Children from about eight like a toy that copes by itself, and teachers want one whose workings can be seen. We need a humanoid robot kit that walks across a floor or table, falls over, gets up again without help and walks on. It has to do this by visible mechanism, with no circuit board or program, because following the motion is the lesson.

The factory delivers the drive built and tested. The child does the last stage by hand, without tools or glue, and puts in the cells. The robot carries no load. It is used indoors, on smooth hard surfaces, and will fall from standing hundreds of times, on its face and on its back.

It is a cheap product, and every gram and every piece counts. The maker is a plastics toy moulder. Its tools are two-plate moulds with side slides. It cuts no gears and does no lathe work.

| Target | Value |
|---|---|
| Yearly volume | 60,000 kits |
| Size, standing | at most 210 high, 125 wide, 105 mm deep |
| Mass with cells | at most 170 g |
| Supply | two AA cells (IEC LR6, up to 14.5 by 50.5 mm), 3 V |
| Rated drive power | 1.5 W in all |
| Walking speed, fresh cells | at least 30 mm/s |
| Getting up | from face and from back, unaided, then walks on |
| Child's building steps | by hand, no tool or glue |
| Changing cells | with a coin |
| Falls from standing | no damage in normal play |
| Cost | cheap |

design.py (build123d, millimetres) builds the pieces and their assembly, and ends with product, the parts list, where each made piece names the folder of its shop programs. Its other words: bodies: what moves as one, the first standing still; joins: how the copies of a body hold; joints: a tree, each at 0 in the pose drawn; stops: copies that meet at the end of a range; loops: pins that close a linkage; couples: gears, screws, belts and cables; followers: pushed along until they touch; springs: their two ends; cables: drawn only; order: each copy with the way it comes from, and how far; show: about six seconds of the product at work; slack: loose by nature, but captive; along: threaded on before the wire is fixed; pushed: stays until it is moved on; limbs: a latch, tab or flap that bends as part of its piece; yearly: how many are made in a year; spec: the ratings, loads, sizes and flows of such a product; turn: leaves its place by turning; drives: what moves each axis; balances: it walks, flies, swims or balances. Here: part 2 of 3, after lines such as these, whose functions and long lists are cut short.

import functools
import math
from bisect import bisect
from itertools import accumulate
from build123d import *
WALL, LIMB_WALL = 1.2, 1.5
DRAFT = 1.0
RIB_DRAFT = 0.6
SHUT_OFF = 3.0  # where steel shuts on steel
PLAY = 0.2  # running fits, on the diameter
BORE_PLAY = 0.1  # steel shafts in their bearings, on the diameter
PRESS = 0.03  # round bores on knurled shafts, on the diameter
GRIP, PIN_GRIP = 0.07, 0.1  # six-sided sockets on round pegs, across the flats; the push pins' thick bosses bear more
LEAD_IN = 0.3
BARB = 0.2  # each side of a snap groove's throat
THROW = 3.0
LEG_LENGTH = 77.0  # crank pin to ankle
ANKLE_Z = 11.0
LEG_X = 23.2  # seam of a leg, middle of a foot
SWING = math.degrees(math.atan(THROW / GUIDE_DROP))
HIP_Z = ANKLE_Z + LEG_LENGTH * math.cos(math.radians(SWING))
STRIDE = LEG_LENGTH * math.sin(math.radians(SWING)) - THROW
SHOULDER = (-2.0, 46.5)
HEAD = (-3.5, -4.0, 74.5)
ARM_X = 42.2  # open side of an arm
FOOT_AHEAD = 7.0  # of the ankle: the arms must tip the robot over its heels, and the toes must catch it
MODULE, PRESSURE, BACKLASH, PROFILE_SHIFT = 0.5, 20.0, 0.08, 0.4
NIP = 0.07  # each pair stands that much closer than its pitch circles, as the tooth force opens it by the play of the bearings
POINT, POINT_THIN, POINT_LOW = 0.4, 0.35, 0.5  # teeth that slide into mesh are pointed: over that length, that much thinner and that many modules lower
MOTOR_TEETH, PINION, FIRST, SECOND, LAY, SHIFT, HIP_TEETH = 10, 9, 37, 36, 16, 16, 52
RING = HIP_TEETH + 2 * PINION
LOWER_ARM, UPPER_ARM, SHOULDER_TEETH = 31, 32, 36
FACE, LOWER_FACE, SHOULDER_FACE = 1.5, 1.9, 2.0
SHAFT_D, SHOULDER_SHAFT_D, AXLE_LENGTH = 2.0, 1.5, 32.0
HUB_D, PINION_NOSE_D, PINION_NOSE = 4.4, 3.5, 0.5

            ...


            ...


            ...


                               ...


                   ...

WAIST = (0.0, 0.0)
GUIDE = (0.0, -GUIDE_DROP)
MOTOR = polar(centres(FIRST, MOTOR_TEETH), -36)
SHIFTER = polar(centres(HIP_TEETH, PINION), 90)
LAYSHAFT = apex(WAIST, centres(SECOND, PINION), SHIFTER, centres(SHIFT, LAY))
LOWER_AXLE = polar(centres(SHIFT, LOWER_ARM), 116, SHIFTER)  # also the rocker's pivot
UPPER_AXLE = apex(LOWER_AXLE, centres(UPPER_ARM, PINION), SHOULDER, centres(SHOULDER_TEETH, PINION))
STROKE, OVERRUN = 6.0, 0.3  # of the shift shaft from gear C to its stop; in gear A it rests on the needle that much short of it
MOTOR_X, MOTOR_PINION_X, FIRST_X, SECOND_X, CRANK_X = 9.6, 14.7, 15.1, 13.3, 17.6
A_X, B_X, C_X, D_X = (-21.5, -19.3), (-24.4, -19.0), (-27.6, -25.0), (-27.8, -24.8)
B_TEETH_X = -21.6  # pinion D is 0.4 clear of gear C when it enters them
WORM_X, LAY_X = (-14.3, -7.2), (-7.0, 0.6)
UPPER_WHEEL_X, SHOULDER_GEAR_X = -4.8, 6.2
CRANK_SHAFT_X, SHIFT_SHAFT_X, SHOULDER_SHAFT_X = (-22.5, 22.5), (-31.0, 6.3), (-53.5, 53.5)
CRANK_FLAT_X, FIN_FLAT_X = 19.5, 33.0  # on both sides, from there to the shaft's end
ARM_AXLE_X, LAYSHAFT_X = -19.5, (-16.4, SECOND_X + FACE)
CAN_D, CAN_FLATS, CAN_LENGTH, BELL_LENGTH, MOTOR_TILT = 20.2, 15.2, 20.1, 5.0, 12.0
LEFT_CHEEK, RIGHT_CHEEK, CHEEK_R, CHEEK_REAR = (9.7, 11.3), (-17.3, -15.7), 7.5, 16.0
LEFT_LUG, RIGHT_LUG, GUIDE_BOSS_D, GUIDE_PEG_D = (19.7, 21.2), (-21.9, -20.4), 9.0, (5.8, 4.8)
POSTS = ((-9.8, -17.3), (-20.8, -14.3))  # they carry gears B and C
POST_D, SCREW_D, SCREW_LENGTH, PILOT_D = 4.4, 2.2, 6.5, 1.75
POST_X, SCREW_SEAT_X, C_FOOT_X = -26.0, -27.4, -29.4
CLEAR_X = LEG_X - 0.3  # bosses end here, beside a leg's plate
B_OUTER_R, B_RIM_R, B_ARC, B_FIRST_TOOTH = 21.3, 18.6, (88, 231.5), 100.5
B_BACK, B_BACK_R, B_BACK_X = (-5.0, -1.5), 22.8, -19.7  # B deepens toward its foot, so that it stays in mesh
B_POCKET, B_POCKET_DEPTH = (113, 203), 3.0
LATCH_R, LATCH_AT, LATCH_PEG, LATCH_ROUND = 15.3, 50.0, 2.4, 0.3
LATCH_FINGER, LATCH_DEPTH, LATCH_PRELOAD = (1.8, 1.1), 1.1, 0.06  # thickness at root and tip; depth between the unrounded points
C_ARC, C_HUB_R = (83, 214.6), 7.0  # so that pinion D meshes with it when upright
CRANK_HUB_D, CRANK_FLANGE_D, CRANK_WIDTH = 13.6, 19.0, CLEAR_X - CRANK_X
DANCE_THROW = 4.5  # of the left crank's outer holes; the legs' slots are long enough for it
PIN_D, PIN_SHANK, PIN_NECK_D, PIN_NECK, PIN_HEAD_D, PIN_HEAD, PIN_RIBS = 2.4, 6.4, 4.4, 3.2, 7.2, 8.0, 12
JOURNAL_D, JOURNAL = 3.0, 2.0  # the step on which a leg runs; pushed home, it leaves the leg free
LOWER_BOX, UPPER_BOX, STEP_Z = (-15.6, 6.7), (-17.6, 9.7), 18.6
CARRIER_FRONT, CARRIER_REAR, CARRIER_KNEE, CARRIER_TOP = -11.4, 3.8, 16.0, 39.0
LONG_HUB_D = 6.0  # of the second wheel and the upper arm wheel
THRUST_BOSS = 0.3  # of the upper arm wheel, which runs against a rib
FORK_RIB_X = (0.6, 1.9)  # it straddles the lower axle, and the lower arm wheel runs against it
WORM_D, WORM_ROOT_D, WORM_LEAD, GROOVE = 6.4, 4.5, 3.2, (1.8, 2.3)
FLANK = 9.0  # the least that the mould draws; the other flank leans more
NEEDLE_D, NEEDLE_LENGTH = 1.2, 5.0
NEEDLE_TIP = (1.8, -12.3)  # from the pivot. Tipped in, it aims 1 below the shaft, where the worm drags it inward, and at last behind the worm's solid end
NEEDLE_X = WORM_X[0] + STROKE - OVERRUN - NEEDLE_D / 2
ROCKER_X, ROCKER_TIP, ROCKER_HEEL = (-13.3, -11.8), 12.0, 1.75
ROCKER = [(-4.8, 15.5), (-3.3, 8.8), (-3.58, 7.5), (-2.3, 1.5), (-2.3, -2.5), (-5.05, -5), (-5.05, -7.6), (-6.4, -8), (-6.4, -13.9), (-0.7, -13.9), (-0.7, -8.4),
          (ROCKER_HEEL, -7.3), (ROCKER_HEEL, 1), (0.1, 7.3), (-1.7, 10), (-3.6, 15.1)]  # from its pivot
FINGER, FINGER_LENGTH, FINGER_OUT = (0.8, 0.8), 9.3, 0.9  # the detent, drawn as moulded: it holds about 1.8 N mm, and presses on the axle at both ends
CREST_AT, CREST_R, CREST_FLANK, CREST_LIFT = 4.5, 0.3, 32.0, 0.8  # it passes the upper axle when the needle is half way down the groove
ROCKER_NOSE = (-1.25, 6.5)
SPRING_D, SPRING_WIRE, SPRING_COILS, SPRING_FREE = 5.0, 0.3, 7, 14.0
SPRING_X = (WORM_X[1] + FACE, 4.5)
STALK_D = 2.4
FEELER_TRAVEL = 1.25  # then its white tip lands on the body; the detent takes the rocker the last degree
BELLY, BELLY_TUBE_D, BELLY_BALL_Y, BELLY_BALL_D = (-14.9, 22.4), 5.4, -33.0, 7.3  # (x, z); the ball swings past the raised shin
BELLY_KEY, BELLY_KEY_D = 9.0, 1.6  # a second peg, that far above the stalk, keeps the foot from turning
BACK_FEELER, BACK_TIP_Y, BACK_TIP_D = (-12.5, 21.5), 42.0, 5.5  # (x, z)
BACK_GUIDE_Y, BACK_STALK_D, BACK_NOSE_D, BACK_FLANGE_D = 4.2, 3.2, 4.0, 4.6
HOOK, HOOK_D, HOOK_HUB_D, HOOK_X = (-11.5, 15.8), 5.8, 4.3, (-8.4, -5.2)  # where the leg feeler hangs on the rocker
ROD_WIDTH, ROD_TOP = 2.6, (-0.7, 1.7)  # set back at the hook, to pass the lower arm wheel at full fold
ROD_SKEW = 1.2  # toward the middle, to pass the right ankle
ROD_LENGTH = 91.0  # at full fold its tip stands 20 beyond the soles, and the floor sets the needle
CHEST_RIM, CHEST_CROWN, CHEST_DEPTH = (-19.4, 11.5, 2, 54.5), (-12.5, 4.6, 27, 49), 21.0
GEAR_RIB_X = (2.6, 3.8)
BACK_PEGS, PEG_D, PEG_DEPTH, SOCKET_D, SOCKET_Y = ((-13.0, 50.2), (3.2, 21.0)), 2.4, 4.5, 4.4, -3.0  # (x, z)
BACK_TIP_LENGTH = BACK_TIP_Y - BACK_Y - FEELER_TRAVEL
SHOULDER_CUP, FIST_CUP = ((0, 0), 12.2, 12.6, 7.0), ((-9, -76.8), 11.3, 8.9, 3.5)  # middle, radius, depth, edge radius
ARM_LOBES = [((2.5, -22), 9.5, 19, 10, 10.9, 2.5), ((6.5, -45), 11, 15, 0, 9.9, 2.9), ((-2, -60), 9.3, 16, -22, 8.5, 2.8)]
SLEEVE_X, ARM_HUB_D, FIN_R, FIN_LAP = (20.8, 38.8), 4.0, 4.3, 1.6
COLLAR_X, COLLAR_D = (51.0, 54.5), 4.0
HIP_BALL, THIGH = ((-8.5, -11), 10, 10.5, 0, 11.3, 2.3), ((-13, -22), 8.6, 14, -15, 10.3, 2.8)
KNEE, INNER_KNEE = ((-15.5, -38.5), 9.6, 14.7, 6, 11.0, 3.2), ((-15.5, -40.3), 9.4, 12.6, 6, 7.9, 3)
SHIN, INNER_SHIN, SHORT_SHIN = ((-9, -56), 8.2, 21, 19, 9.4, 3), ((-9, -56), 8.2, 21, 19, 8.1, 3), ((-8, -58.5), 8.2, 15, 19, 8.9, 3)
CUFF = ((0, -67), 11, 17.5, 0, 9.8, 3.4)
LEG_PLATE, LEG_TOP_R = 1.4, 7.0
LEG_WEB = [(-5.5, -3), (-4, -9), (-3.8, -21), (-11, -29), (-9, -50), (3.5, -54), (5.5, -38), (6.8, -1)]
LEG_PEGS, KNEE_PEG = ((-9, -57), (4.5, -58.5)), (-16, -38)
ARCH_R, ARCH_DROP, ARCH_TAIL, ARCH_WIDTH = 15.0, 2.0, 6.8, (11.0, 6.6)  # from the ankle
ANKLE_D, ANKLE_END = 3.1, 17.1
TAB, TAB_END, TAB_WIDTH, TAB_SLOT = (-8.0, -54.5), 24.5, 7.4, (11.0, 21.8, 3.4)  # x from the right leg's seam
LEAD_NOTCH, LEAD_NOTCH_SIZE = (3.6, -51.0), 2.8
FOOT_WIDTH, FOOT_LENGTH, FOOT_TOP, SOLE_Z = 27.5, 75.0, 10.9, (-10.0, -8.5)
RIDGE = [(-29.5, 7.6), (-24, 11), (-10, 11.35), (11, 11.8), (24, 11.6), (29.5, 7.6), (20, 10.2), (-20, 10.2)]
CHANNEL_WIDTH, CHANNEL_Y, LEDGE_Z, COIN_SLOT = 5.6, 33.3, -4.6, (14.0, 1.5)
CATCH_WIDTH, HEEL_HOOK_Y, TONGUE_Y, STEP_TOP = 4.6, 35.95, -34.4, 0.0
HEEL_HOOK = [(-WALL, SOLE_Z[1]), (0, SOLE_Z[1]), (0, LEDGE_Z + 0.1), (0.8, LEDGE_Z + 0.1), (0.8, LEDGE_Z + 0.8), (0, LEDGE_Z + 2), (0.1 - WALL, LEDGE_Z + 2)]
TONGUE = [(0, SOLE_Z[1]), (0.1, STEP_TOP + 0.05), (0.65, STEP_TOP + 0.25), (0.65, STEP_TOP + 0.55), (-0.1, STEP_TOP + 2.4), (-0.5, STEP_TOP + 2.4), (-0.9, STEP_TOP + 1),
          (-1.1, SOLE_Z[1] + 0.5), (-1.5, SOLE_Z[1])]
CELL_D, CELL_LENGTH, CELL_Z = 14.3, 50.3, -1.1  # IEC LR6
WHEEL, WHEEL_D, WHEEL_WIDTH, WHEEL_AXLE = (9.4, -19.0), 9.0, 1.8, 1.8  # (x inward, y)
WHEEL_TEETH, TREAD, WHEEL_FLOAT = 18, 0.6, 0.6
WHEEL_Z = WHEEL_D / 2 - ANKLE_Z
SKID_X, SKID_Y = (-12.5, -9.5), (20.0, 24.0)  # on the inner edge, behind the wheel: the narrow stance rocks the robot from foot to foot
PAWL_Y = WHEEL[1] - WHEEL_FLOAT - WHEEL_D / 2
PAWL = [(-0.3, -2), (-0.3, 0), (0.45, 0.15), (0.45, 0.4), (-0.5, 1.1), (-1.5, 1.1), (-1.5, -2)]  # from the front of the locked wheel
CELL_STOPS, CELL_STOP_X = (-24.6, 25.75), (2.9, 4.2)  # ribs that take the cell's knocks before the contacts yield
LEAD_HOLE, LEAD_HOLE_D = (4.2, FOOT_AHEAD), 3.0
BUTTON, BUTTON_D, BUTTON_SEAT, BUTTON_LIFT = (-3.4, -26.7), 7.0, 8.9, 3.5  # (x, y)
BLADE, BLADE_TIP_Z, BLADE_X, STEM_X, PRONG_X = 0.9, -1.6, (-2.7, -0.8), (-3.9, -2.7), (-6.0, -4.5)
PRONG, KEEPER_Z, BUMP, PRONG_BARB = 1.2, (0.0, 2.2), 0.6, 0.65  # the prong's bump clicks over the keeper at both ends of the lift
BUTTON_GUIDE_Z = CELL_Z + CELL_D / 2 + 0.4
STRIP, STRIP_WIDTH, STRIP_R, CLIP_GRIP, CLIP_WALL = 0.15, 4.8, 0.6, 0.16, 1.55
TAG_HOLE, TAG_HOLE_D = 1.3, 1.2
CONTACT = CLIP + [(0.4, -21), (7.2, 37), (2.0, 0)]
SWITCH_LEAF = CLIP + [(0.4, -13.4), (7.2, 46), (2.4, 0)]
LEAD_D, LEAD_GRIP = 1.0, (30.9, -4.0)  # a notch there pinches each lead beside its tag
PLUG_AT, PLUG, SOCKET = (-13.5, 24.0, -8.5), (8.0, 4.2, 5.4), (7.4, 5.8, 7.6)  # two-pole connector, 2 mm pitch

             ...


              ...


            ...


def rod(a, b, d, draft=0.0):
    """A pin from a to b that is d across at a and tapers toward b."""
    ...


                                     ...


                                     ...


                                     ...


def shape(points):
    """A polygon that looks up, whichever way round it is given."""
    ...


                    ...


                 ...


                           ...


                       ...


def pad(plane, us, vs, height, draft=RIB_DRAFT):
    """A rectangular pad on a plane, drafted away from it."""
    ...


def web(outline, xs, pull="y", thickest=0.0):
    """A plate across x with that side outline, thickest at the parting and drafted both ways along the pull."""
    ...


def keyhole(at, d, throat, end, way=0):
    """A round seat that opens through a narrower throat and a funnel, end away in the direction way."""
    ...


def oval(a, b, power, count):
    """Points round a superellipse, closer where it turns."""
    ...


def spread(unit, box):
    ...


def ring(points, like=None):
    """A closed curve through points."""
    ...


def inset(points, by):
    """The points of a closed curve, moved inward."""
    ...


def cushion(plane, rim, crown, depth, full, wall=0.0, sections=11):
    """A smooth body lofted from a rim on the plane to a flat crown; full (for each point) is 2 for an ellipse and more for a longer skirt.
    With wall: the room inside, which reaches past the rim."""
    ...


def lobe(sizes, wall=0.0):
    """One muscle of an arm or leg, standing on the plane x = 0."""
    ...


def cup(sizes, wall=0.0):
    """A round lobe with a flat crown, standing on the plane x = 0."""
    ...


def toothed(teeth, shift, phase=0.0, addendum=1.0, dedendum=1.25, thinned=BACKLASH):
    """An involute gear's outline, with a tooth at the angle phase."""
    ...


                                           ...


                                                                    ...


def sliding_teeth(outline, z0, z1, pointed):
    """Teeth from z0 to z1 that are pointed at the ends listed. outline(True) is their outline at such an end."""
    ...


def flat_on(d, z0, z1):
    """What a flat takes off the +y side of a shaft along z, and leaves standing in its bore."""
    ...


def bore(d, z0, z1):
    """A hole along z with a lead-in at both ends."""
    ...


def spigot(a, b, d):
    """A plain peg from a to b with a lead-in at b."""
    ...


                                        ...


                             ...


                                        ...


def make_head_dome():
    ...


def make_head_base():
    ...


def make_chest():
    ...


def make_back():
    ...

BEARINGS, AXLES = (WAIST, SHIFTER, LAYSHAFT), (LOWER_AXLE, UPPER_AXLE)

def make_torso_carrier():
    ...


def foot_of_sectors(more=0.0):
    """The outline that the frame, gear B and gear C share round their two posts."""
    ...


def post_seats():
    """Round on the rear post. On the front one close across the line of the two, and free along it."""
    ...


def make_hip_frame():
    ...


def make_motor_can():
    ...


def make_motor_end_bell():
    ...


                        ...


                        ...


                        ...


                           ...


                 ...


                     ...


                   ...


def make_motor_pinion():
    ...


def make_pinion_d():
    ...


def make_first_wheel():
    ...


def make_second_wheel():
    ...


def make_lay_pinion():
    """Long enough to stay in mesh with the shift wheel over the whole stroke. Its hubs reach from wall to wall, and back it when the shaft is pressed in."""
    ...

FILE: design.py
def make_shift_wheel():
    """Worm, wheel and spring guide in one. The worm is right-handed: turning forward, it screws itself along the needle toward the left hip.
    At full stroke the guide meets the carrier as pinion D does, so pressing the shaft home sets the two apart."""
    length, end, r0, r1 = WORM_X[1] - WORM_X[0], SPRING_X[1] - STROKE - 0.05 - WORM_X[0], WORM_ROOT_D / 2, WORM_D / 2
    start, mouth = (NEEDLE_X - WORM_X[0]) % WORM_LEAD - 2 * WORM_LEAD, GROOVE[1] + (GROOVE[1] - GROOVE[0]) * 0.2 / (r1 - r0)
    flank, lean = GROOVE[0] / 2, (r1 + 0.2 - r0) * tan(FLANK)
    section = Plane.XZ * shape([(r0, -flank), (r1 + 0.2, flank + lean - mouth), (r1 + 0.2, flank + lean), (r0, flank)])
    turn = Solid.sweep(section, Wire([Edge.make_helix(WORM_LEAD, WORM_LEAD, r0)]), is_frenet=True)
    blunt = 360 * (GROOVE[1] - flank - lean + 0.45 - start) / WORM_LEAD
    with BuildPart() as gear:
        Cylinder(r1, length, rotation=(0, 0, 45), align=(Align.CENTER, Align.CENTER, Align.MIN))
        for k in range(5):
            add(Pos(0, 0, start + k * WORM_LEAD) * turn, mode=Mode.SUBTRACT)
        extrude(sector(5, blunt - 120, blunt) - disc((0, 0), WORM_ROOT_D - 0.04), amount=0.8, mode=Mode.SUBTRACT)  # the thread ends bluntly
        extrude(top(length) * toothed(SHIFT, 0), amount=FACE)
        add(rod_z((0, 0), length + FACE, end, SPRING_D - 2 * SPRING_WIRE - PLAY, RIB_DRAFT))
        add(bore(SHAFT_D - PRESS, 0, end), mode=Mode.SUBTRACT)
    return gear.part


def make_shift_spring():
    with BuildPart() as spring:
        with BuildSketch():
            Circle(SPRING_D / 2)
            Circle(SPRING_D / 2 - SPRING_WIRE, mode=Mode.SUBTRACT)
        extrude(amount=SPRING_X[1] - SPRING_X[0])
    return spring.part


def hip_teeth(end): return wheel_teeth(HIP_TEETH, 180 / HIP_TEETH, end)


def make_gear_a():
    """The right crank: its peg carries the right leg."""
    width, boss, hub = A_X[1] - A_X[0], -CLEAR_X - A_X[0], RIGHT_CHEEK[0] - PLAY - A_X[0]
    with BuildPart() as gear:
        add(sliding_teeth(hip_teeth, 0, width, (0,)))
        with BuildSketch():
            with Locations((-THROW / 2, 0)):
                SlotCenterToCenter(THROW, HUB_D)
        extrude(amount=boss)
        add(rod_z((0, 0), width, hub, HUB_D))
        add(spigot((-THROW, 0, boss), (-THROW, 0, C_X[1] + 0.1 - A_X[0]), JOURNAL_D))
        add(rod_z((-THROW - 0.4, 0), width, 0.2, 2, DRAFT), mode=Mode.SUBTRACT)  # cored behind the peg
        add(bore(SHAFT_D - PRESS, boss, hub) - flat_on(SHAFT_D, boss, -CRANK_FLAT_X - A_X[0]), mode=Mode.SUBTRACT)
    return gear.part


def ring_gaps(end):
    """The room inside gear B's teeth. They reach in by NIP, from a pinion that stands in by as much."""
    return toothed(RING, PROFILE_SHIFT - 2 * NIP / MODULE, B_FIRST_TOOTH + 180 / RING, 1.3, 0.7 - POINT_LOW * end, -BACKLASH - POINT_THIN * end)


LATCH_ROOT = polar((B_RIM_R + B_OUTER_R) / 2, B_ARC[0])


def latch_finger():
    """Its nose holds on a flank of 45 degrees and lets the peg in on one of 25. It bends 0.85, and holds about 0.05 N m."""
    point = polar(LATCH_DEPTH - LATCH_PRELOAD, LATCH_AT + 90, polar(LATCH_R + LATCH_PEG / math.sqrt(2) - LATCH_DEPTH, LATCH_AT))
    hold, ramp = polar(2, LATCH_AT - 45, point), polar(3.4, LATCH_AT + 65, point)
    with BuildSketch() as finger:
        add(shape([point, hold, polar(LATCH_FINGER[1], LATCH_AT, hold), polar(LATCH_FINGER[1], LATCH_AT, ramp), polar(LATCH_FINGER[0] / 2, B_ARC[0], LATCH_ROOT),
                   polar(0.5, B_ARC[0] + 90, LATCH_ROOT), polar(-LATCH_FINGER[0] / 2, B_ARC[0], LATCH_ROOT), ramp]))
        fillet(finger.vertices().sort_by_distance(point)[0], LATCH_ROUND)
    return finger.sketch


def make_gear_b():
    """Inside teeth on a fixed arc: pinion D climbs it and straightens the body. The teeth are pointed where it slides in."""
    width, foot, start = B_X[1] - B_X[0], RIGHT_LUG[0] - B_X[0], B_TEETH_X - B_X[0]
    with BuildPart() as teeth:
        extrude(top(start) * (disc((0, 0), 2 * B_RIM_R + 1) & sector(30, B_FIRST_TOOTH - 180 / RING, B_ARC[1])), amount=width - start)
        add(sliding_teeth(ring_gaps, start, width, (start,)), mode=Mode.SUBTRACT)
    with BuildPart() as gear:
        for outline, end, height in ((disc((0, 0), 2 * B_OUTER_R), B_ARC[1], width), (disc(B_BACK, 2 * B_BACK_R), bearing(WAIST, POSTS[1]) + 360, B_BACK_X - B_X[0])):
            extrude((outline - disc((0, 0), 2 * B_RIM_R)) & sector(40, B_ARC[0], end), amount=height)
        add(teeth.part)
        extrude(top(foot) * foot_of_sectors(PLAY), amount=width, mode=Mode.SUBTRACT)
        extrude(foot_of_sectors() + shape([polar(B_OUTER_R - 0.5, 205), polar(B_RIM_R + 0.3, B_ARC[1] - 1), *POSTS]), amount=foot)
        extrude(top(start) * latch_finger(), amount=width - start)
        with BuildSketch():
            add(disc(B_BACK, 2 * (B_BACK_R - LIMB_WALL)))
            Circle(B_RIM_R + LIMB_WALL, mode=Mode.SUBTRACT)
            add(sector(40, *B_POCKET), mode=Mode.INTERSECT)
        extrude(amount=B_POCKET_DEPTH, mode=Mode.SUBTRACT)
        extrude(post_seats(), amount=foot, mode=Mode.SUBTRACT)
    return gear.part


def make_gear_c():
    """Outside teeth on a fixed sector: pinion D rolls down it and folds the body. It also keeps the right leg on its peg."""
    width, seat, outer, post = C_X[1] - C_X[0], B_X[0] - C_X[0], C_FOOT_X - C_X[0], POST_X - PLAY - C_X[0]
    with BuildPart() as gear:
        add(sliding_teeth(hip_teeth, 0, width, (width,)))
        extrude(sector(20, *C_ARC), amount=width, mode=Mode.INTERSECT)
        with BuildSketch():
            Circle(C_HUB_R)
            add(shape([(0, 0), polar(11.9, C_ARC[1] - 5), polar(11.9, 234), POSTS[0], polar(3.3, -60, POSTS[0]), (1, -14), polar(C_HUB_R, -20)]))
        extrude(amount=width)
        extrude(top(outer) * foot_of_sectors(), amount=seat - outer)
        with BuildSketch():
            with Locations((-3, -3.5)):
                SlotCenterToCenter(2, 2.6)  # hip hook
        extrude(amount=-1.7)
        for at in POSTS:
            add([rod_z(at, outer, seat, SCREW_D + 2 * PLAY), rod_z(at, outer, SCREW_SEAT_X - C_X[0], POST_D + 0.1)], mode=Mode.SUBTRACT)
        extrude(top(post) * post_seats(), amount=seat - post, mode=Mode.SUBTRACT)
    return gear.part


def make_left_crank():
    """The inner hole walks; the two outer ones make it dance."""
    with BuildPart() as crank:
        add([rod_z((0, 0), CRANK_WIDTH - 1, 0, CRANK_HUB_D, DRAFT), rod_z((0, 0), CRANK_WIDTH - 1, CRANK_WIDTH, CRANK_FLANGE_D)])
        add(bore(SHAFT_D - PRESS, 0, CRANK_WIDTH) - flat_on(SHAFT_D, CRANK_FLAT_X - CRANK_X, CRANK_WIDTH), mode=Mode.SUBTRACT)
        add([socket_z(at, 0, CRANK_WIDTH, PIN_D, PIN_GRIP) for at in ((THROW, 0), polar(DANCE_THROW, 120), polar(DANCE_THROW, 240))], mode=Mode.SUBTRACT)
        add([rod_z(polar(4, a), 0, CRANK_WIDTH - 1.3, 3, DRAFT) for a in (62, 180, 298)], mode=Mode.SUBTRACT)
    return crank.part


def make_push_pin():
    """z = 0 is the shoulder that keeps the leg on."""
    end = PIN_NECK + PIN_HEAD
    with BuildPart() as pin:
        add([spigot((0, 0, 0), (0, 0, -PIN_SHANK), PIN_D), rod_z((0, 0), 0, -JOURNAL, JOURNAL_D)])
        add([rod_z((0, 0), 0, PIN_NECK, PIN_NECK_D), rod_z((0, 0), PIN_NECK, end, PIN_HEAD_D - 0.7, DRAFT)])
        add([rod((*polar(PIN_HEAD_D / 2 - 0.6, a), PIN_NECK), (*polar(PIN_HEAD_D / 2 - 0.66, a), end), 1.2, RIB_DRAFT) for a in range(0, 360, 360 // PIN_RIBS)])
        add([rod_z((0, 0), end, PIN_NECK + 1, 3.8, DRAFT), rod_z((0, 0), PIN_NECK + 1, 0.8, 1.7, DRAFT)], mode=Mode.SUBTRACT)
    return pin.part


def make_lower_arm_wheel():
    """It runs between the rocker's hub and a forked rib of the carrier."""
    pinion, end = UPPER_WHEEL_X + FACE + 0.8 - WORM_X[1], FORK_RIB_X[0] - PLAY - WORM_X[1]
    with BuildPart() as gear:
        add(sliding_teeth(lambda pointed: wheel_teeth(LOWER_ARM, 0, pointed, 0), 0, LOWER_FACE, (LOWER_FACE,)))
        extrude(top(LOWER_FACE) * pinion_teeth(), amount=pinion - LOWER_FACE)
        add(rod_z((0, 0), pinion, end, 3.6))
        add(bore(SHAFT_D + BORE_PLAY, 0, end), mode=Mode.SUBTRACT)
    return gear.part


def make_upper_arm_wheel():
    """It runs between a rib of the carrier and its left wall."""
    end = UPPER_BOX[1] - WALL - PLAY - UPPER_WHEEL_X
    start = SHOULDER_GEAR_X - 0.6 - UPPER_WHEEL_X
    with BuildPart() as gear:
        extrude(wheel_teeth(UPPER_ARM), amount=FACE)
        add([rod_z((0, 0), 0, -THRUST_BOSS, LONG_HUB_D), rod_z((0, 0), FACE, start, LONG_HUB_D, RIB_DRAFT)])
        extrude(top(start) * pinion_teeth(), amount=end - start)
        add(bore(SHAFT_D + BORE_PLAY, -THRUST_BOSS, end), mode=Mode.SUBTRACT)
    return gear.part


def make_shoulder_gear():
    start, end = GEAR_RIB_X[1] + PLAY - SHOULDER_GEAR_X, CHEST_RIM[1] - WALL - 0.55 - SHOULDER_GEAR_X
    with BuildPart() as gear:
        extrude(wheel_teeth(SHOULDER_TEETH), amount=SHOULDER_FACE)
        add(rod_z((0, 0), start, end, ARM_HUB_D))
        add(bore(SHOULDER_SHAFT_D - PRESS, start, end), mode=Mode.SUBTRACT)
    return gear.part


# Feelers

def detent(along, out):
    """A point from the rocker's pivot, measured from the middle of the round crest that clicks past the upper axle."""
    way, r = bearing(*AXLES) - CREST_AT, math.dist(*AXLES) + SHAFT_D / 2 + CREST_R - CREST_LIFT
    return polar(along, way - 90, polar(r + out, way))


FINGER_ROOT = detent(-FINGER_LENGTH, FINGER_OUT + FINGER[0] / 2)


def make_needle_rocker():
    """About its pivot. The back feeler pushes below the pivot and the belly feeler above it: both lift the needle. The leg feeler sets it back."""
    hook, (tip, needle_z) = tuple(a - b for a, b in zip(HOOK, LOWER_AXLE)), NEEDLE_TIP
    x0, x1 = ROCKER_X
    with BuildPart() as rocker:
        extrude(side(x0) * shape(ROCKER), amount=x1 - x0)
        with BuildSketch(side(x0)):
            root, back, (u, v) = -FINGER_LENGTH - 0.4, FINGER_OUT + FINGER[0], polar(CREST_R, CREST_FLANK - 90)
            half = u + (FINGER_OUT - v) / tan(CREST_FLANK)
            add(shape([detent(*p) for p in ((root, back), (root, FINGER_OUT), (-half, FINGER_OUT), (-u, v), (u, v), (half, FINGER_OUT), (half, back))]))
            add(disc(detent(0, 0), 2 * CREST_R))
        extrude(amount=FINGER[1])
        with BuildSketch(side(x0)):
            with Locations(hook):
                SlotOverall(HOOK_D, 3.4, rotation=90)
        extrude(amount=HOOK_X[0] - PLAY - x0, taper=RIB_DRAFT)
        add([rod_x((0, 0), x0, WORM_X[1] - PLAY, HUB_D + 0.3, RIB_DRAFT), rod_x((0, 0), x0, UPPER_BOX[0] + WALL + PLAY, HUB_D)])
        add(rod_x(ROCKER_NOSE, x0, BELLY[0] - STALK_D / 2, STALK_D))
        add(spigot((HOOK_X[0] - PLAY, *hook), (HOOK_X[1] + PLAY, *hook), PIN_D))
        for start, end in ((hook[0], HOOK_X[0]), (hook[0] + HOOK_HUB_D / 2 + PLAY, WORM_X[1])):
            add(pad(side(x1), (start, -0.7), across(needle_z, 3.1), end - PLAY - x1))
        add(rod_x((0, 0), -20, 0, SHAFT_D + BORE_PLAY), mode=Mode.SUBTRACT)
        add(socket_y((NEEDLE_X, needle_z), tip - NEEDLE_LENGTH, tip, NEEDLE_D), mode=Mode.SUBTRACT)
    return rocker.part


def make_belly_feeler():
    """y = 0 is the face of its foot that stops on the carrier's wall."""
    reach = LOWER_AXLE[1] + ROCKER_NOSE[1] + 1.2 - BELLY[1]
    with BuildPart() as feeler:
        add(spigot((0, 0, 0), (0, BELLY_BALL_Y - 1.5 - CARRIER_FRONT - WALL, 0), STALK_D))
        add([rod_y((0, 0), 0, -3, STALK_D + 0.4), spigot((0, 0, BELLY_KEY), (0, -WALL - FEELER_TRAVEL - LEAD_IN, BELLY_KEY), BELLY_KEY_D)])
        extrude(side(0) * oblong((0, 1.25), (-1.7, reach)), amount=STALK_D / 2 + 0.05, both=True)
    return feeler.part


def make_belly_tip():
    with BuildPart() as tip:
        Sphere(BELLY_BALL_D / 2, rotation=(90, 0, 0))
        with Locations(Rot(0, 135, 0) * Pos(BELLY_BALL_D / 2 + 0.8, 0, 0)):
            Box(3.6, 1.6, 1.8)  # the rubber band's other hook
        add(socket_y((0, 0), 5, -1.5, STALK_D), mode=Mode.SUBTRACT)
    return tip.part


def make_back_feeler():
    """y = 0 is the face of its flange that stops on the back's guide. The lower edge of its nose meets the tipped rocker's heel."""
    lever = LOWER_AXLE[1] - BACK_FEELER[1] + BACK_NOSE_D / 2
    nose = LOWER_AXLE[0] + ROCKER_HEEL / cos(ROCKER_TIP) + lever * tan(ROCKER_TIP) + 0.03 - BACK_GUIDE_Y
    end = BACK_TIP_Y - 1.5 - BACK_GUIDE_Y
    with BuildPart() as feeler:
        add([rod_y((0, 0), nose, 0, BACK_NOSE_D), rod_y((0, 0), -WALL, 0, BACK_FLANGE_D), rod_y((0, 0), 0, end - PEG_DEPTH, BACK_STALK_D)])
        add([rod_y((0, 0), 0, 3, BACK_STALK_D + PLAY), spigot((0, 0, 0), (0, end, 0), STALK_D)])
    return feeler.part


def make_back_tip():
    """A sleeve over the stalk: its rim lands on the back, and takes the fall off the rocker."""
    with BuildPart() as tip:
        add(rod_y((0, 0), -BACK_TIP_LENGTH, 0, BACK_TIP_D, RIB_DRAFT))
        fillet(tip.edges().sort_by(Axis.Y)[-1], 0.6)
        add([socket_y((0, 0), -BACK_TIP_LENGTH, -1.5, STALK_D), rod_y((0, 0), -1.4 - PEG_DEPTH - PLAY, -BACK_TIP_LENGTH, BACK_STALK_D + 0.05, -0.5)], mode=Mode.SUBTRACT)
    return tip.part


def make_leg_feeler():
    """Its hook clicks onto the rocker's peg at z = 0; x = 0 is the hook's left face."""
    b = ROD_WIDTH / 2
    with BuildPart() as feeler:
        with BuildSketch(Plane((0, 0, 0), x_dir=(0, 1, 0), z_dir=(cos(ROD_SKEW), 0, sin(ROD_SKEW)))):
            add([shape([(ROD_TOP[0], 0), (-b, b - ROD_LENGTH), (b, b - ROD_LENGTH), (ROD_TOP[1], 0)]), disc((0, b - ROD_LENGTH), 2 * b)])
        extrude(amount=-LIMB_WALL)
        add([rod_x((0, 0), 0, -LIMB_WALL, HOOK_D), rod_x((0, 0), -LIMB_WALL, HOOK_X[0] - HOOK_X[1], HOOK_HUB_D)])
        extrude(side(0) * keyhole((0, 0), PIN_D + PLAY, PIN_D - 3 * BARB, HOOK_D), amount=5, both=True, mode=Mode.SUBTRACT)
        add(Rot(0, -ROD_SKEW, 0) * rod_x((0, 3.5 - ROD_LENGTH), -LIMB_WALL, -2.6, 2.2))  # a nub at the tip
    return feeler.part


# Arms

def arm_bodies(wall=0.0): return [cup(SHOULDER_CUP, wall), *(lobe(sizes, wall) for sizes in ARM_LOBES), cup(FIST_CUP, wall)]


@functools.cache
def make_left_arm():
    """About the shoulder; x = 0 is its open side."""
    hub, floor, crown = SLEEVE_X[1] + PLAY - ARM_X, COLLAR_X[0] - PLAY - ARM_X, SHOULDER_CUP[2]
    with BuildPart() as arm:
        for body in arm_bodies():
            add(body)
        for room in arm_bodies(LIMB_WALL):
            add(room, mode=Mode.SUBTRACT)
        add([rod_x((0, 0), crown - 0.5, floor - WALL, COLLAR_D + 1.4 + 2 * WALL, DRAFT), rod_x((0, 0), floor - WALL, hub, ARM_HUB_D + 0.25, RIB_DRAFT)])
        add(pad(side(floor - 0.5), (WALL / 2 - 0.1, 1.5 * WALL + 0.1), (0, FIN_R), hub - floor + 0.5))  # fin
        add([rod_x((0, 0), crown, floor, COLLAR_D + 1.4, DRAFT), rod_x((0, 0), hub, crown, SHOULDER_SHAFT_D + PLAY)], mode=Mode.SUBTRACT)
    return arm.part


def mirrored(part):
    with BuildPart() as other:
        add(part)
        mirror(about=Plane.YZ, mode=Mode.REPLACE)
    return other.part


def make_right_arm(): return mirrored(make_left_arm())


def make_fin_sleeve():
    """Pressed on the shoulder shaft; its fin reaches over the arm's hub and drives the arm's fin."""
    length, r = SLEEVE_X[1] - SLEEVE_X[0], ARM_HUB_D / 2
    with BuildPart() as sleeve:
        add(rod_x((0, 0), 0, length, ARM_HUB_D))
        fin = shape([(length - 5, r - 0.5), (length - 1.5, FIN_R - 0.4), (length, FIN_R), (length + FIN_LAP, FIN_R), (length + FIN_LAP, r + 0.3), (length, r + 0.3), (length, r - 0.5)])
        extrude(front(0) * fin, amount=WALL / 2, both=True)
        hole = bore(SHOULDER_SHAFT_D - PRESS, 0, length) - flat_on(SHOULDER_SHAFT_D, FIN_FLAT_X - SLEEVE_X[0], length)
        add(Plane.YZ * hole, mode=Mode.SUBTRACT)
    return sleeve.part


def make_arm_collar():
    """A cap, pressed on until the shaft's end meets its floor."""
    depth = SHOULDER_SHAFT_X[1] - COLLAR_X[0]
    with BuildPart() as collar:
        add(rod_z((0, 0), 0, COLLAR_X[1] - COLLAR_X[0], COLLAR_D))
        add([rod_z((0, 0), 0, depth, SHOULDER_SHAFT_D - PRESS), rod_z((0, 0), 0, 2 * LEAD_IN, SHOULDER_SHAFT_D + LEAD_IN, 30)], mode=Mode.SUBTRACT)
    return collar.part


# Legs: each half is built about the crank pin, from the seam at x = 0 toward +x

LEG_HALVES = {"left outer": (HIP_BALL, THIGH, KNEE, SHIN, CUFF), "left inner": (INNER_KNEE, INNER_SHIN, CUFF), "right outer": (KNEE, SHIN, CUFF), "right inner": (SHORT_SHIN, CUFF)}


def arch(r, low):
    """The inside of the arch over the foot, or with a larger r its outside, seen from the front."""
    z = -LEG_LENGTH - ARCH_DROP
    with BuildSketch() as outline:
        with BuildLine():
            bow = CenterArc((0, z), r, 0, 90)
            Polyline(bow @ 1, (-5, z + r), (-5, -LEG_LENGTH - low), (r, -LEG_LENGTH - low), bow @ 0)
        make_face()
    return front(0) * outline.sketch


def leg_boss(at, hollow):
    """Where the halves of a leg are pegged together."""
    with BuildPart() as boss:
        add(rod_x(at, 12, 0, SOCKET_D + 0.4 if hollow else 3.6, RIB_DRAFT))
        if hollow:
            add([rod_x(at, 0, 1, PEG_D + 0.5, SHUT_OFF), socket_x(at, 1, PEG_DEPTH + 0.1, PEG_D), rod_x(at, PEG_DEPTH + 0.1, 12, PEG_D - 0.2, DRAFT)], mode=Mode.SUBTRACT)
    return boss.part


def lead_notch(): return Pos(0, *LEAD_NOTCH) * Rot(-30, 0, 0) * pad(side(0), across(0, LEAD_NOTCH_SIZE + 0.2), (-3, 3), LEAD_NOTCH_SIZE, SHUT_OFF)


def leg_half(name):
    lobes, outer, ankle = LEG_HALVES[name], "outer" in name, (0, -LEG_LENGTH)
    pegs = [*LEG_PEGS, KNEE_PEG] if "left" in name else LEG_PEGS
    with BuildPart() as strap:
        extrude(arch(ARCH_R + WALL, ARCH_TAIL), amount=10, both=True)
        wide, narrow = ARCH_WIDTH[0] / 2, ARCH_WIDTH[1] / 2
        outline = shape([(wide, 16), (-wide, 16), (-narrow, 1), (-narrow, -3), (-1.5, -ARCH_TAIL), (1.5, -ARCH_TAIL), (narrow, -3), (narrow, 1)])
        extrude(side(7) * Pos(*ankle) * outline, amount=12, mode=Mode.INTERSECT)
    with BuildPart() as room:
        add([lobe(sizes, LIMB_WALL) for sizes in lobes])
        add([leg_boss(at, outer) for at in pegs], mode=Mode.SUBTRACT)
    with BuildPart() as half:
        add([*(lobe(sizes) for sizes in lobes), strap.part])
        if outer:
            with BuildSketch(side(0)):
                add([shape(LEG_WEB), disc((0, 0), 2 * LEG_TOP_R)])
                Circle((JOURNAL_D + PLAY) / 2, mode=Mode.SUBTRACT)
                with Locations(GUIDE):
                    SlotCenterToCenter(2 * DANCE_THROW + 0.6, JOURNAL_D + PLAY, rotation=90, mode=Mode.SUBTRACT)
            extrude(amount=LEG_PLATE)
        add(room.part, mode=Mode.SUBTRACT)
        extrude(arch(ARCH_R, 20), amount=30, both=True, mode=Mode.SUBTRACT)
        add(rod_x(ankle, ARCH_R + 0.5, FOOT_WIDTH / 2 + 0.1, 5.8))
        add(rod_x(ankle, 12, 18, ANKLE_D + PLAY), mode=Mode.SUBTRACT)
        if not outer:
            add([spigot((0, *at), (-PEG_DEPTH, *at), PEG_D) for at in pegs])
            add(lead_notch(), mode=Mode.SUBTRACT)
        if name == "right inner":  # the tab that guides the leg feeler
            with BuildSketch(top(TAB[1])) as tab:
                with BuildLine():
                    nose = ThreePointArc((TAB_END - 3, TAB[0] - TAB_WIDTH / 2 + 0.2), (TAB_END, TAB[0]), (TAB_END - 3, TAB[0] + TAB_WIDTH / 2 - 0.2))
                    Polyline(nose @ 1, (4, TAB[0] + TAB_WIDTH / 2), (4, TAB[0] - TAB_WIDTH / 2), nose @ 0)
                make_face()
                add(oblong(TAB_SLOT[:2], across(TAB[0], TAB_SLOT[2])), mode=Mode.SUBTRACT)
            blade = Solid.extrude(Pos(0, 0, -1) * tab.sketch.face(), Vector(0, 0, 2)) & pad(side(3), across(TAB[0], 12), across(TAB[1], LIMB_WALL), TAB_END)
            add(blade.cut(lobe(SHORT_SHIN, LIMB_WALL / 2)))
    return half.part


def make_left_leg_outer(): return leg_half("left outer")
def make_left_leg_inner(): return mirrored(leg_half("left inner"))
def make_right_leg_outer(): return mirrored(leg_half("right outer"))
def make_right_leg_inner(): return leg_half("right inner")

# Feet: about their middle, level with the ankle; a left foot's inner side is -x

def strip_course(course):
    """The middle line of a contact, from the tip of its tag: the start and end of each flat and bend, with their directions. The clip's wall stands left of u = 0."""
    at, way, line = (0, 0), -90 - course[0][1], []
    for flat, bend in course:
        line.append((at, way, polar(flat, way, at), way))
        at = line[-1][2]
        if bend:
            turn = math.copysign(90, bend)
            middle = polar(STRIP_R + STRIP / 2, way + turn, at)
            line.append((at, way, polar(STRIP_R + STRIP / 2, way + bend - turn, middle), way + bend))
            at, way = line[-1][2], way + bend
    u, v = line[2][2]
    placed = lambda p: (p[0] - u + CLIP_GRIP / 2 - CLIP_WALL - STRIP / 2, p[1] - v + STRIP + STRIP_R)
    return [(placed(a), a_way, placed(b), b_way) for a, a_way, b, b_way in line]


def contact(course):
    """In (y, z), pressing toward +y."""
    line = strip_course(course)
    with BuildPart() as strip:
        with BuildSketch(side(0)):
            with BuildLine():
                for hand in (90, -90):
                    for a, a_way, b, b_way in line:
                        p, q = polar(STRIP / 2, a_way + hand, a), polar(STRIP / 2, b_way + hand, b)
                        Line(p, q) if a_way == b_way else TangentArc(p, q, tangent=polar(1, a_way))
                for at, way in (line[0][:2], line[-1][2:]):
                    Line(polar(STRIP / 2, way + 90, at), polar(STRIP / 2, way - 90, at))
            make_face()
        extrude(amount=STRIP_WIDTH / 2, both=True)
        tip, way = line[0][:2]
        add(rod(*((0, *polar(hand * STRIP, way + 90, polar(TAG_HOLE, way, tip))) for hand in (-1, 1)), TAG_HOLE_D), mode=Mode.SUBTRACT)
    return strip.part


def crest(course):
    """How far a contact stands off its wall."""
    start, way = strip_course(course)[-2][:2]
    return polar(STRIP_R + STRIP / 2, way + 90, start)[0] + STRIP_R + STRIP


def make_cell_contact(): return contact(CONTACT)
def make_switch_leaf(): return contact(SWITCH_LEAF)


CONTACT_Y = CELL_LENGTH / 2 + crest(CONTACT)  # the face of the wall that a contact is clipped on
CONTACT_Z = SOLE_Z[1] + 0.05
LEAF_ROOT = strip_course(SWITCH_LEAF)[8][0]
BLADE_Y = crest(SWITCH_LEAF) - CONTACT_Y  # the face that bears on the leaf
STEM_Y = (0.3 - CONTACT_Y, 2.1 - CONTACT_Y)
FOOT_PLAN = oval(FOOT_WIDTH / 2, FOOT_LENGTH / 2, 5, 32)
FOOT_RIM = spread(FOOT_PLAN, (*across(0, FOOT_WIDTH), *across(0, FOOT_LENGTH)))


@functools.cache
def foot_body(wall=0.0):
    return cushion(top(SOLE_Z[1]), FOOT_RIM, spread(FOOT_PLAN, (-2, 2, -19, 19)), FOOT_TOP - SOLE_Z[1], [2.7] * len(FOOT_PLAN), wall, 12)


def foot_channels():
    """The heel is cut down to the ledge for the sole's hook, and the toe likewise in front of the step for its tongue."""
    heel = [(CHANNEL_Y, FOOT_TOP), (CHANNEL_Y + 0.15, LEDGE_Z), (40, LEDGE_Z), (40, FOOT_TOP)]
    toe = [(-CHANNEL_Y, FOOT_TOP), (-CHANNEL_Y - 0.1, STEP_TOP), (TONGUE_Y + 0.2, STEP_TOP), (TONGUE_Y + 0.15, LEDGE_Z), (-40, LEDGE_Z), (-40, FOOT_TOP)]
    return [web(shape(points), across(0, CHANNEL_WIDTH + 0.3), "z", FOOT_TOP) for points in (heel, toe)]


def coin_slots(): return [pad(top(SOLE_Z[1] - 1), across(0, COIN_SLOT[0]), (way * (FOOT_LENGTH / 2 - 3), way * 40), COIN_SLOT[1] + 1, SHUT_OFF) for way in (-1, 1)]


def button_slot():
    """Stem and prong slide in its long part, and the blade in its short one."""
    gap, (y0, y1) = PLAY / 2, STEM_Y
    return shape([(PRONG_X[0] - gap, y0 - gap), (BLADE_X[1] + gap, y0 - gap), (BLADE_X[1] + gap, BLADE_Y + BLADE + gap), (BLADE_X[0] - gap, BLADE_Y + BLADE + gap),
                  (BLADE_X[0] - gap, y1 + gap), (PRONG_X[0] - gap, y1 + gap)])


def foot(switch):
    clip_z, wide = CONTACT_Z + STRIP + STRIP_R, CHANNEL_WIDTH + 2 * WALL + 0.5
    hanging = lambda xs, ys, z: pad(top(FOOT_TOP), xs, ys, z - FOOT_TOP)
    with BuildPart() as room:
        add(foot_body(WALL))
        for way in (-1, 1):  # the contact's wall, the channel's walls and two ribs between them
            add(hanging(across(0, wide), (way * (CONTACT_Y - 0.2), way * (CONTACT_Y + CLIP_WALL + 0.2)), clip_z), mode=Mode.SUBTRACT)
            add(hanging(across(0, wide), (way * (CHANNEL_Y - WALL), way * 40), LEDGE_Z + 0.3), mode=Mode.SUBTRACT)
            add([hanging((hand * 2.75, hand * wide / 2), (way * (CONTACT_Y + 0.5), way * (CHANNEL_Y - 0.6)), clip_z) for hand in (-1, 1)], mode=Mode.SUBTRACT)
            add(pad(top(clip_z), (2.5, 5), across(way * LEAD_GRIP[0], LEAD_D), LEAD_GRIP[1] + LEAD_D / 2 - clip_z))
        add(hanging(across(0, 1.3), (-16, 16), CELL_Z + CELL_D / 2 + 0.2), mode=Mode.SUBTRACT)  # it holds the cell down
        add([pad(top(FOOT_TOP), CELL_STOP_X, (y, math.copysign(CONTACT_Y + 0.5, y)), -FOOT_TOP, 0.5) for y in CELL_STOPS], mode=Mode.SUBTRACT)
        if switch:  # the button's plate, the stem's long guide, the keeper's wall and the wall for the barb
            add(rod_z(BUTTON, FOOT_TOP, BUTTON_GUIDE_Z, BUTTON_D + 1.5, DRAFT), mode=Mode.SUBTRACT)
            add(hanging((STEM_X[0] - 0.3, STEM_X[1] - PLAY / 2), (CELL_STOPS[0], -CONTACT_Y - 0.5), KEEPER_Z[0]), mode=Mode.SUBTRACT)
            add(hanging((PRONG_X[0] - WALL - 0.2, STEM_X[0]), (STEM_Y[0] + 0.2, -CONTACT_Y - CLIP_WALL - 0.2), KEEPER_Z[0]), mode=Mode.SUBTRACT)
            add(hanging((PRONG_X[0] - WALL - 0.2, PRONG_X[0] + 0.2), (STEM_Y[1], -CONTACT_Y - CLIP_WALL - 0.2), KEEPER_Z[0]), mode=Mode.SUBTRACT)
    with BuildPart() as shell:
        add(foot_body())
        extrude(side(0) * shape(RIDGE), amount=1.1, both=True)
        add([spigot((way * (FOOT_WIDTH / 2 - 1.2), FOOT_AHEAD, 0), (way * ANKLE_END, FOOT_AHEAD, 0), ANKLE_D) for way in (-1, 1)])
        if switch:
            add(rod_z(BUTTON, 4, BUTTON_SEAT, BUTTON_D + 1.5, DRAFT))
        add(room.part, mode=Mode.SUBTRACT)
        add(foot_channels(), mode=Mode.SUBTRACT)
        add(coin_slots(), mode=Mode.SUBTRACT)
        add(rod_z(LEAD_HOLE, 6, 13, LEAD_HOLE_D), mode=Mode.SUBTRACT)
        if switch:
            add(rod_z(BUTTON, BUTTON_SEAT, 13, BUTTON_D + 0.4, -10), mode=Mode.SUBTRACT)
            extrude(top(KEEPER_Z[0]) * button_slot(), amount=BUTTON_SEAT - KEEPER_Z[0], mode=Mode.SUBTRACT)
            add(pad(top(BUTTON_SEAT), (PRONG_X[0] - PLAY, PRONG_X[1] + PLAY), (STEM_Y[0] - BUMP - PLAY, STEM_Y[0]), KEEPER_Z[1] - BUTTON_SEAT), mode=Mode.SUBTRACT)
    return shell.part


def make_left_foot(): return foot(True)
def make_right_foot(): return mirrored(foot(False))


def wheel_seat():
    """The axle clicks in from below, and floats along the foot. Swung forward, the wheel trails and spins; pushed back, it rolls onto the pawl and locks."""
    middle = (WHEEL[1] - WHEEL_FLOAT / 2, WHEEL_Z)
    with BuildSketch() as seat:
        add(keyhole(middle, WHEEL_AXLE + PLAY, WHEEL_AXLE - 3 * BARB, 3.7, -90))
        with Locations(middle):
            SlotCenterToCenter(WHEEL_FLOAT, WHEEL_AXLE + PLAY)
    return seat.sketch


@functools.cache
def make_left_sole():
    z0, z1 = SOLE_Z
    moved = lambda points, y, z=0: shape([(y + u, z + v) for u, v in points])
    with BuildPart() as sole:
        with BuildSketch(top(z0)):
            add(Face(ring(FOOT_RIM)))
            add(oblong(across(-WHEEL[0], WHEEL_WIDTH + 0.4), (PAWL_Y + PAWL[0][0], WHEEL[1] + WHEEL_D / 2 + 0.3)), mode=Mode.SUBTRACT)
            add([oblong(across(0, CATCH_WIDTH + 1), ys) for ys in ((HEEL_HOOK_Y, 40), (TONGUE_Y, TONGUE_Y + 1.2), (-40, WALL - FOOT_LENGTH / 2))], mode=Mode.SUBTRACT)  # windows at the catches
        extrude(amount=z1 - z0)
        add(pad(top(z0), SKID_X, SKID_Y, -ANKLE_Z - z0, 20))  # the foot stands on this skid and on its wheel
        with BuildSketch(top(z1)):  # lips inside the foot's corners locate the sole along it
            add(Face(ring(inset(FOOT_RIM, WALL + PLAY), FOOT_RIM)))
            add(Face(ring(inset(FOOT_RIM, 2 * WALL + PLAY), FOOT_RIM)), mode=Mode.SUBTRACT)
            Rectangle(9.4, FOOT_LENGTH, mode=Mode.SUBTRACT)
            Rectangle(FOOT_WIDTH, FOOT_LENGTH - 12, mode=Mode.SUBTRACT)
        extrude(amount=2.2)
        for way in (-1, 1):
            add(pad(top(z1), across(way * 5.2, WALL), (-12, 18), 1.7))  # the cell lies between these rails
            add(pad(top(z1), (way * 11.1, way * 12.3), (-6, 10), 2))  # lips inside the foot's sides
            x = -WHEEL[0] + way * (WHEEL_WIDTH / 2 + 0.2)
            add(pad(top(z1), (x, x + way * WALL), (PAWL_Y + PAWL[-1][0], WHEEL[1] + 2.8), WHEEL_Z + 2.5 - z1))
        extrude(side(-WHEEL[0]) * moved(PAWL, PAWL_Y, WHEEL_Z), amount=WHEEL_WIDTH / 2 + 0.5, both=True)
        add([web(moved(points, y), across(0, CATCH_WIDTH), "z", z1) for points, y in ((HEEL_HOOK, HEEL_HOOK_Y), (TONGUE, TONGUE_Y))])
        extrude(side(-WHEEL[0]) * wheel_seat(), amount=2.4, both=True, mode=Mode.SUBTRACT)
    return sole.part


def make_right_sole(): return mirrored(make_left_sole())


def make_sole_wheel():
    """The ribs of its tread grip the floor, and are the teeth for the sole's pawl."""
    r, pitch = WHEEL_D / 2, 360 / WHEEL_TEETH
    gap = [(r + 0.1, -0.34), (r - TREAD, -0.2), (r - TREAD, 0.2), (r + 0.1, 0.34)]
    with BuildPart() as wheel:
        Cylinder(r, WHEEL_WIDTH)
        chamfer(wheel.edges().filter_by(GeomType.CIRCLE), 0.4)
        with BuildSketch():
            with PolarLocations(0, WHEEL_TEETH):
                add(shape([polar(radius, share * pitch) for radius, share in gap]))
        extrude(amount=WHEEL_WIDTH, both=True, mode=Mode.SUBTRACT)
        Cylinder(WHEEL_AXLE / 2, WHEEL_WIDTH + 2.6)
    return wheel.part


def make_switch_button():
    """Pushed down, its blade stands between the leaf and the cell's plus pole. The prong's bump holds it up or down, and the barb on its flank keeps it in. In the left foot's coordinates."""
    y0, bump, barb = STEM_Y[0], (sum(KEEPER_Z) - BUTTON_LIFT) / 2, KEEPER_Z[0] - BUTTON_LIFT - 0.07
    blade = [(y0, BUTTON_SEAT), (y0, 3), (BLADE_Y, 3), (BLADE_Y, BLADE_TIP_Z + 0.9), (BLADE_Y + 0.3, BLADE_TIP_Z), (BLADE_Y + 0.5, BLADE_TIP_Z),
             (BLADE_Y + BLADE, BLADE_TIP_Z + 1.2), (BLADE_Y + BLADE, BUTTON_SEAT)]
    prong = [(y0, BUTTON_SEAT), (y0, KEEPER_Z[0]), (y0 - BUMP, bump + 0.2), (y0 - BUMP, bump - 0.2), (y0, 2 * bump - KEEPER_Z[0]), (y0, barb - 1.6),
             (y0 + PRONG, barb - 1.6), (y0 + PRONG, BUTTON_SEAT)]
    with BuildPart() as button:
        add(rod_z(BUTTON, BUTTON_SEAT, BUTTON_SEAT + 1.5, BUTTON_D))
        chamfer(button.edges().filter_by(GeomType.CIRCLE), 0.4)
        for xs, outline in ((BLADE_X, shape(blade)), (STEM_X, oblong(STEM_Y, (KEEPER_Z[0] - BUTTON_LIFT, BUTTON_SEAT))), (PRONG_X, shape(prong))):
            extrude(side(xs[0]) * outline, amount=xs[1] - xs[0])
        with BuildSketch(front(y0 + PRONG)):
            add(Pos(PRONG_X[0], barb) * shape([(0, 0), (-PRONG_BARB, 0), (-PRONG_BARB, -0.3), (0, -1.6)]))
        extrude(amount=PRONG)
    return button.part


def make_cell():
    with BuildPart() as cell:
        add(rod_z((0, 0), 0, CELL_LENGTH - 1.2, CELL_D))
        chamfer(cell.edges().filter_by(GeomType.CIRCLE), 0.4)
        add(spigot((0, 0, CELL_LENGTH - 1.2), (0, 0, CELL_LENGTH), 5.1))
    return cell.part


def make_screw():
    with BuildPart() as screw:
        r = SCREW_D / 2
        revolve(Plane.XZ * shape([(0, -SCREW_LENGTH), (0.2, -SCREW_LENGTH), (r, 1.8 - SCREW_LENGTH), (r, 0), (2.1, 0), (2.1, 1.1), (1.4, 1.8), (0, 1.8)]), Axis.Z)
        with Locations((0, 0, 1.8)):
            Box(2.2, 0.5, 1.6, mode=Mode.SUBTRACT)
            Box(0.5, 2.2, 1.6, mode=Mode.SUBTRACT)
    return screw.part


def make_connector_socket():
    with BuildPart() as socket:
        Box(*SOCKET)
        with Locations((SOCKET[0] / 2, 0, 0)):
            Box(2, *PLUG[1:], mode=Mode.SUBTRACT)
        with Locations((-SOCKET[0] / 2, 0, 0)):
            Box(4, PLUG[1], PLUG[2], align=(Align.MAX, Align.CENTER, Align.CENTER))
    return socket.part


def make_connector_plug():
    with BuildPart() as plug:
        Box(PLUG[0] - 2.4, *PLUG[1:], align=(Align.MIN, Align.CENTER, Align.CENTER))
        with Locations(*[(2.2, PLUG[1] / 2, z) for z in (-1, 1)]):
            Box(1.6, 1, 0.7, mode=Mode.SUBTRACT)
    return plug.part


# Places in the assembly

def meshed(at, teeth, phase, other_at, other_teeth):
    """The phase of a gear that meshes with one of known phase."""
    way = bearing(at, other_at)
    return way + 180 + 180 / other_teeth + (way - phase) * teeth / other_teeth


def hip(x=0.0, at=WAIST): return Location((x, at[0], HIP_Z + at[1]))
def on_axis(x, at, phase=0.0): return hip(x, at) * Location(Plane.YZ) * Rot(0, 0, phase)
def leg(way): return hip(way * LEG_X, (way * THROW, 0)) * Rot(-way * SWING, 0, 0)
def ankle(way): return Location((way * LEG_X, -way * STRIDE, ANKLE_Z))
def shoe(way): return ankle(way) * Pos(0, -FOOT_AHEAD, 0)
def point(place, *xyz): return [round(v, 3) for v in (place * Pos(*xyz)).position]


SHIFT_PHASE = 180  # the worm's groove faces the needle
SECOND_PHASE = meshed(SHIFTER, SHIFT, SHIFT_PHASE, LAYSHAFT, LAY)
FIRST_PHASE = meshed(LAYSHAFT, SECOND, SECOND_PHASE, WAIST, PINION)
MOTOR_PHASE = meshed(WAIST, FIRST, FIRST_PHASE, MOTOR, MOTOR_TEETH)
LOWER_PHASE = meshed(SHIFTER, SHIFT, SHIFT_PHASE, LOWER_AXLE, LOWER_ARM)
UPPER_PHASE = meshed(LOWER_AXLE, PINION, LOWER_PHASE, UPPER_AXLE, UPPER_ARM)
SHOULDER_PHASE = meshed(UPPER_AXLE, PINION, UPPER_PHASE, SHOULDER, SHOULDER_TEETH)
ROD_X = HOOK_X[1] - LIMB_WALL / 2
TAB_POINT = point(leg(-1), ROD_X + LEG_X, *TAB)
ROD_LEAN = bearing((HOOK[0], HIP_Z + HOOK[1]), TAB_POINT[1:]) + 90
PIN_X = CLEAR_X + JOURNAL
HEAD_AT = hip(HEAD[0], HEAD[1:])
TURNED = Rot(0, 0, 180)
TOE_CONTACT = Pos(0, -CONTACT_Y, CONTACT_Z)

if __name__ == "__main__":
    pin, axle, sleeve, collar = make_push_pin(), make_axle(), make_fin_sleeve(), make_arm_collar()
    wheel, cell, cell_contact, screw = make_sole_wheel(), make_cell(), make_cell_contact(), make_screw()
    assembly = Compound(children=[
        hip() * make_hip_frame(),  # Hip frame-1
        on_axis(MOTOR_X, MOTOR, -MOTOR_TILT) * make_motor_can(),  # Motor can-1
        on_axis(MOTOR_X - CAN_LENGTH, MOTOR, -MOTOR_TILT) * make_motor_end_bell(),  # Motor end bell-1
        on_axis(MOTOR_X - CAN_LENGTH + 0.2, MOTOR) * make_motor_shaft(),  # Motor shaft-1
        on_axis(MOTOR_PINION_X, MOTOR, MOTOR_PHASE) * make_motor_pinion(),  # Motor pinion-1
        on_axis(FIRST_X, WAIST, FIRST_PHASE) * make_first_wheel(),  # First wheel-1
        on_axis(SECOND_X, LAYSHAFT, SECOND_PHASE) * make_second_wheel(),  # Second wheel-1
        on_axis(CRANK_SHAFT_X[0], WAIST) * make_crank_shaft(),  # Crank shaft-1
        on_axis(A_X[0], WAIST) * make_gear_a(),  # Gear A-1
        on_axis(B_X[0], WAIST) * make_gear_b(),  # Gear B-1
        on_axis(C_X[0], WAIST) * make_gear_c(),  # Gear C-1
        *[hip(SCREW_SEAT_X, at) * Rot(0, -90, 0) * screw for at in POSTS],  # Sector screw
        on_axis(CRANK_X, WAIST) * make_left_crank(),  # Left crank-1
        on_axis(PIN_X, (THROW, 0)) * pin,  # Push pin-1
        on_axis(PIN_X, GUIDE) * pin,  # Push pin-2
        hip(-PIN_X, GUIDE) * Rot(0, -90, 0) * pin,  # Push pin-3
        hip() * make_torso_carrier(),  # Torso carrier-1
        on_axis(LAYSHAFT_X[0], LAYSHAFT) * make_layshaft(),  # Layshaft-1
        on_axis(LAY_X[0], LAYSHAFT, SECOND_PHASE) * make_lay_pinion(),  # Lay pinion-1
        *[on_axis(ARM_AXLE_X, at) * axle for at in AXLES],  # Axle
        on_axis(SHIFT_SHAFT_X[0], SHIFTER) * make_shift_shaft(),  # Shift shaft-1
        on_axis(D_X[0], SHIFTER, -90) * make_pinion_d(),  # Pinion D-1
        on_axis(WORM_X[0], SHIFTER, SHIFT_PHASE) * make_shift_wheel(),  # Shift wheel-1
        on_axis(SPRING_X[0], SHIFTER) * make_shift_spring(),  # Shift spring-1
        hip(0, LOWER_AXLE) * make_needle_rocker(),  # Needle rocker-1
        hip(NEEDLE_X, LOWER_AXLE) * Pos(0, *NEEDLE_TIP) * Rot(90, 0, 0) * make_needle(),  # Needle-1
        hip(BELLY[0], (CARRIER_FRONT + WALL, BELLY[1])) * make_belly_feeler(),  # Belly feeler-1
        hip(BELLY[0], (BELLY_BALL_Y, BELLY[1])) * make_belly_tip(),  # Belly tip-1
        hip(BACK_FEELER[0], (BACK_GUIDE_Y, BACK_FEELER[1])) * make_back_feeler(),  # Back feeler-1
        hip(BACK_FEELER[0], (BACK_TIP_Y, BACK_FEELER[1])) * make_back_tip(),  # Back tip-1
        hip(HOOK_X[1], HOOK) * Rot(ROD_LEAN, 0, 0) * make_leg_feeler(),  # Leg feeler-1
        on_axis(WORM_X[1], LOWER_AXLE, LOWER_PHASE) * make_lower_arm_wheel(),  # Lower arm wheel-1
        on_axis(UPPER_WHEEL_X, UPPER_AXLE, UPPER_PHASE) * make_upper_arm_wheel(),  # Upper arm wheel-1
        on_axis(SHOULDER_GEAR_X, SHOULDER, SHOULDER_PHASE) * make_shoulder_gear(),  # Shoulder gear-1
        on_axis(SHOULDER_SHAFT_X[0], SHOULDER) * make_shoulder_shaft(),  # Shoulder shaft-1
        *[hip(0, SHOULDER) * turn * Pos(SLEEVE_X[0], 0, 0) * sleeve for turn in (Rot(), TURNED)],  # Fin sleeve
        *[hip(0, SHOULDER) * turn * Location(side(COLLAR_X[0])) * collar for turn in (Rot(), TURNED)],  # Arm collar
        hip(ARM_X, SHOULDER) * make_left_arm(),  # Left arm-1
        hip(-ARM_X, SHOULDER) * make_right_arm(),  # Right arm-1
        hip() * make_chest(),  # Chest-1
        hip() * make_back(),  # Back-1
        HEAD_AT * make_head_base(),  # Head base-1
        HEAD_AT * make_head_dome(),  # Head dome-1
        leg(1) * make_left_leg_outer(),  # Left leg outer-1
        leg(1) * make_left_leg_inner(),  # Left leg inner-1
        leg(-1) * make_right_leg_outer(),  # Right leg outer-1
        leg(-1) * make_right_leg_inner(),  # Right leg inner-1
        shoe(1) * make_left_foot(),  # Left foot-1
        shoe(-1) * make_right_foot(),  # Right foot-1
        shoe(1) * make_left_sole(),  # Left sole-1
        shoe(-1) * make_right_sole(),  # Right sole-1
        *[shoe(way) * Pos(-way * WHEEL[0], WHEEL[1], WHEEL_Z) * Location(Plane.YZ) * wheel for way in (1, -1)],  # Sole wheel
        *[shoe(way) * Pos(0, CELL_LENGTH / 2, CELL_Z) * Rot(90, 0, 0) * cell for way in (1, -1)],  # Cell
        *[shoe(way) * turn * TOE_CONTACT * cell_contact for way, turn in ((1, TURNED), (-1, Rot()), (-1, TURNED))],  # Cell contact
        shoe(1) * TOE_CONTACT * make_switch_leaf(),  # Switch leaf-1
        shoe(1) * make_switch_button(),  # Switch button-1
        hip(PLUG_AT[0], PLUG_AT[1:]) * make_connector_socket(),  # Connector socket-1
        hip(PLUG_AT[0] + SOCKET[0] / 2 - 1, PLUG_AT[1:]) * make_connector_plug(),  # Connector plug-1
    ])

GREY, DARK, RED, WHITE, IVORY = "#69717a plastic", "#464b53 plastic", "#a3243a plastic", "#dfe2e3 plastic", "#d9d6d0 plastic"
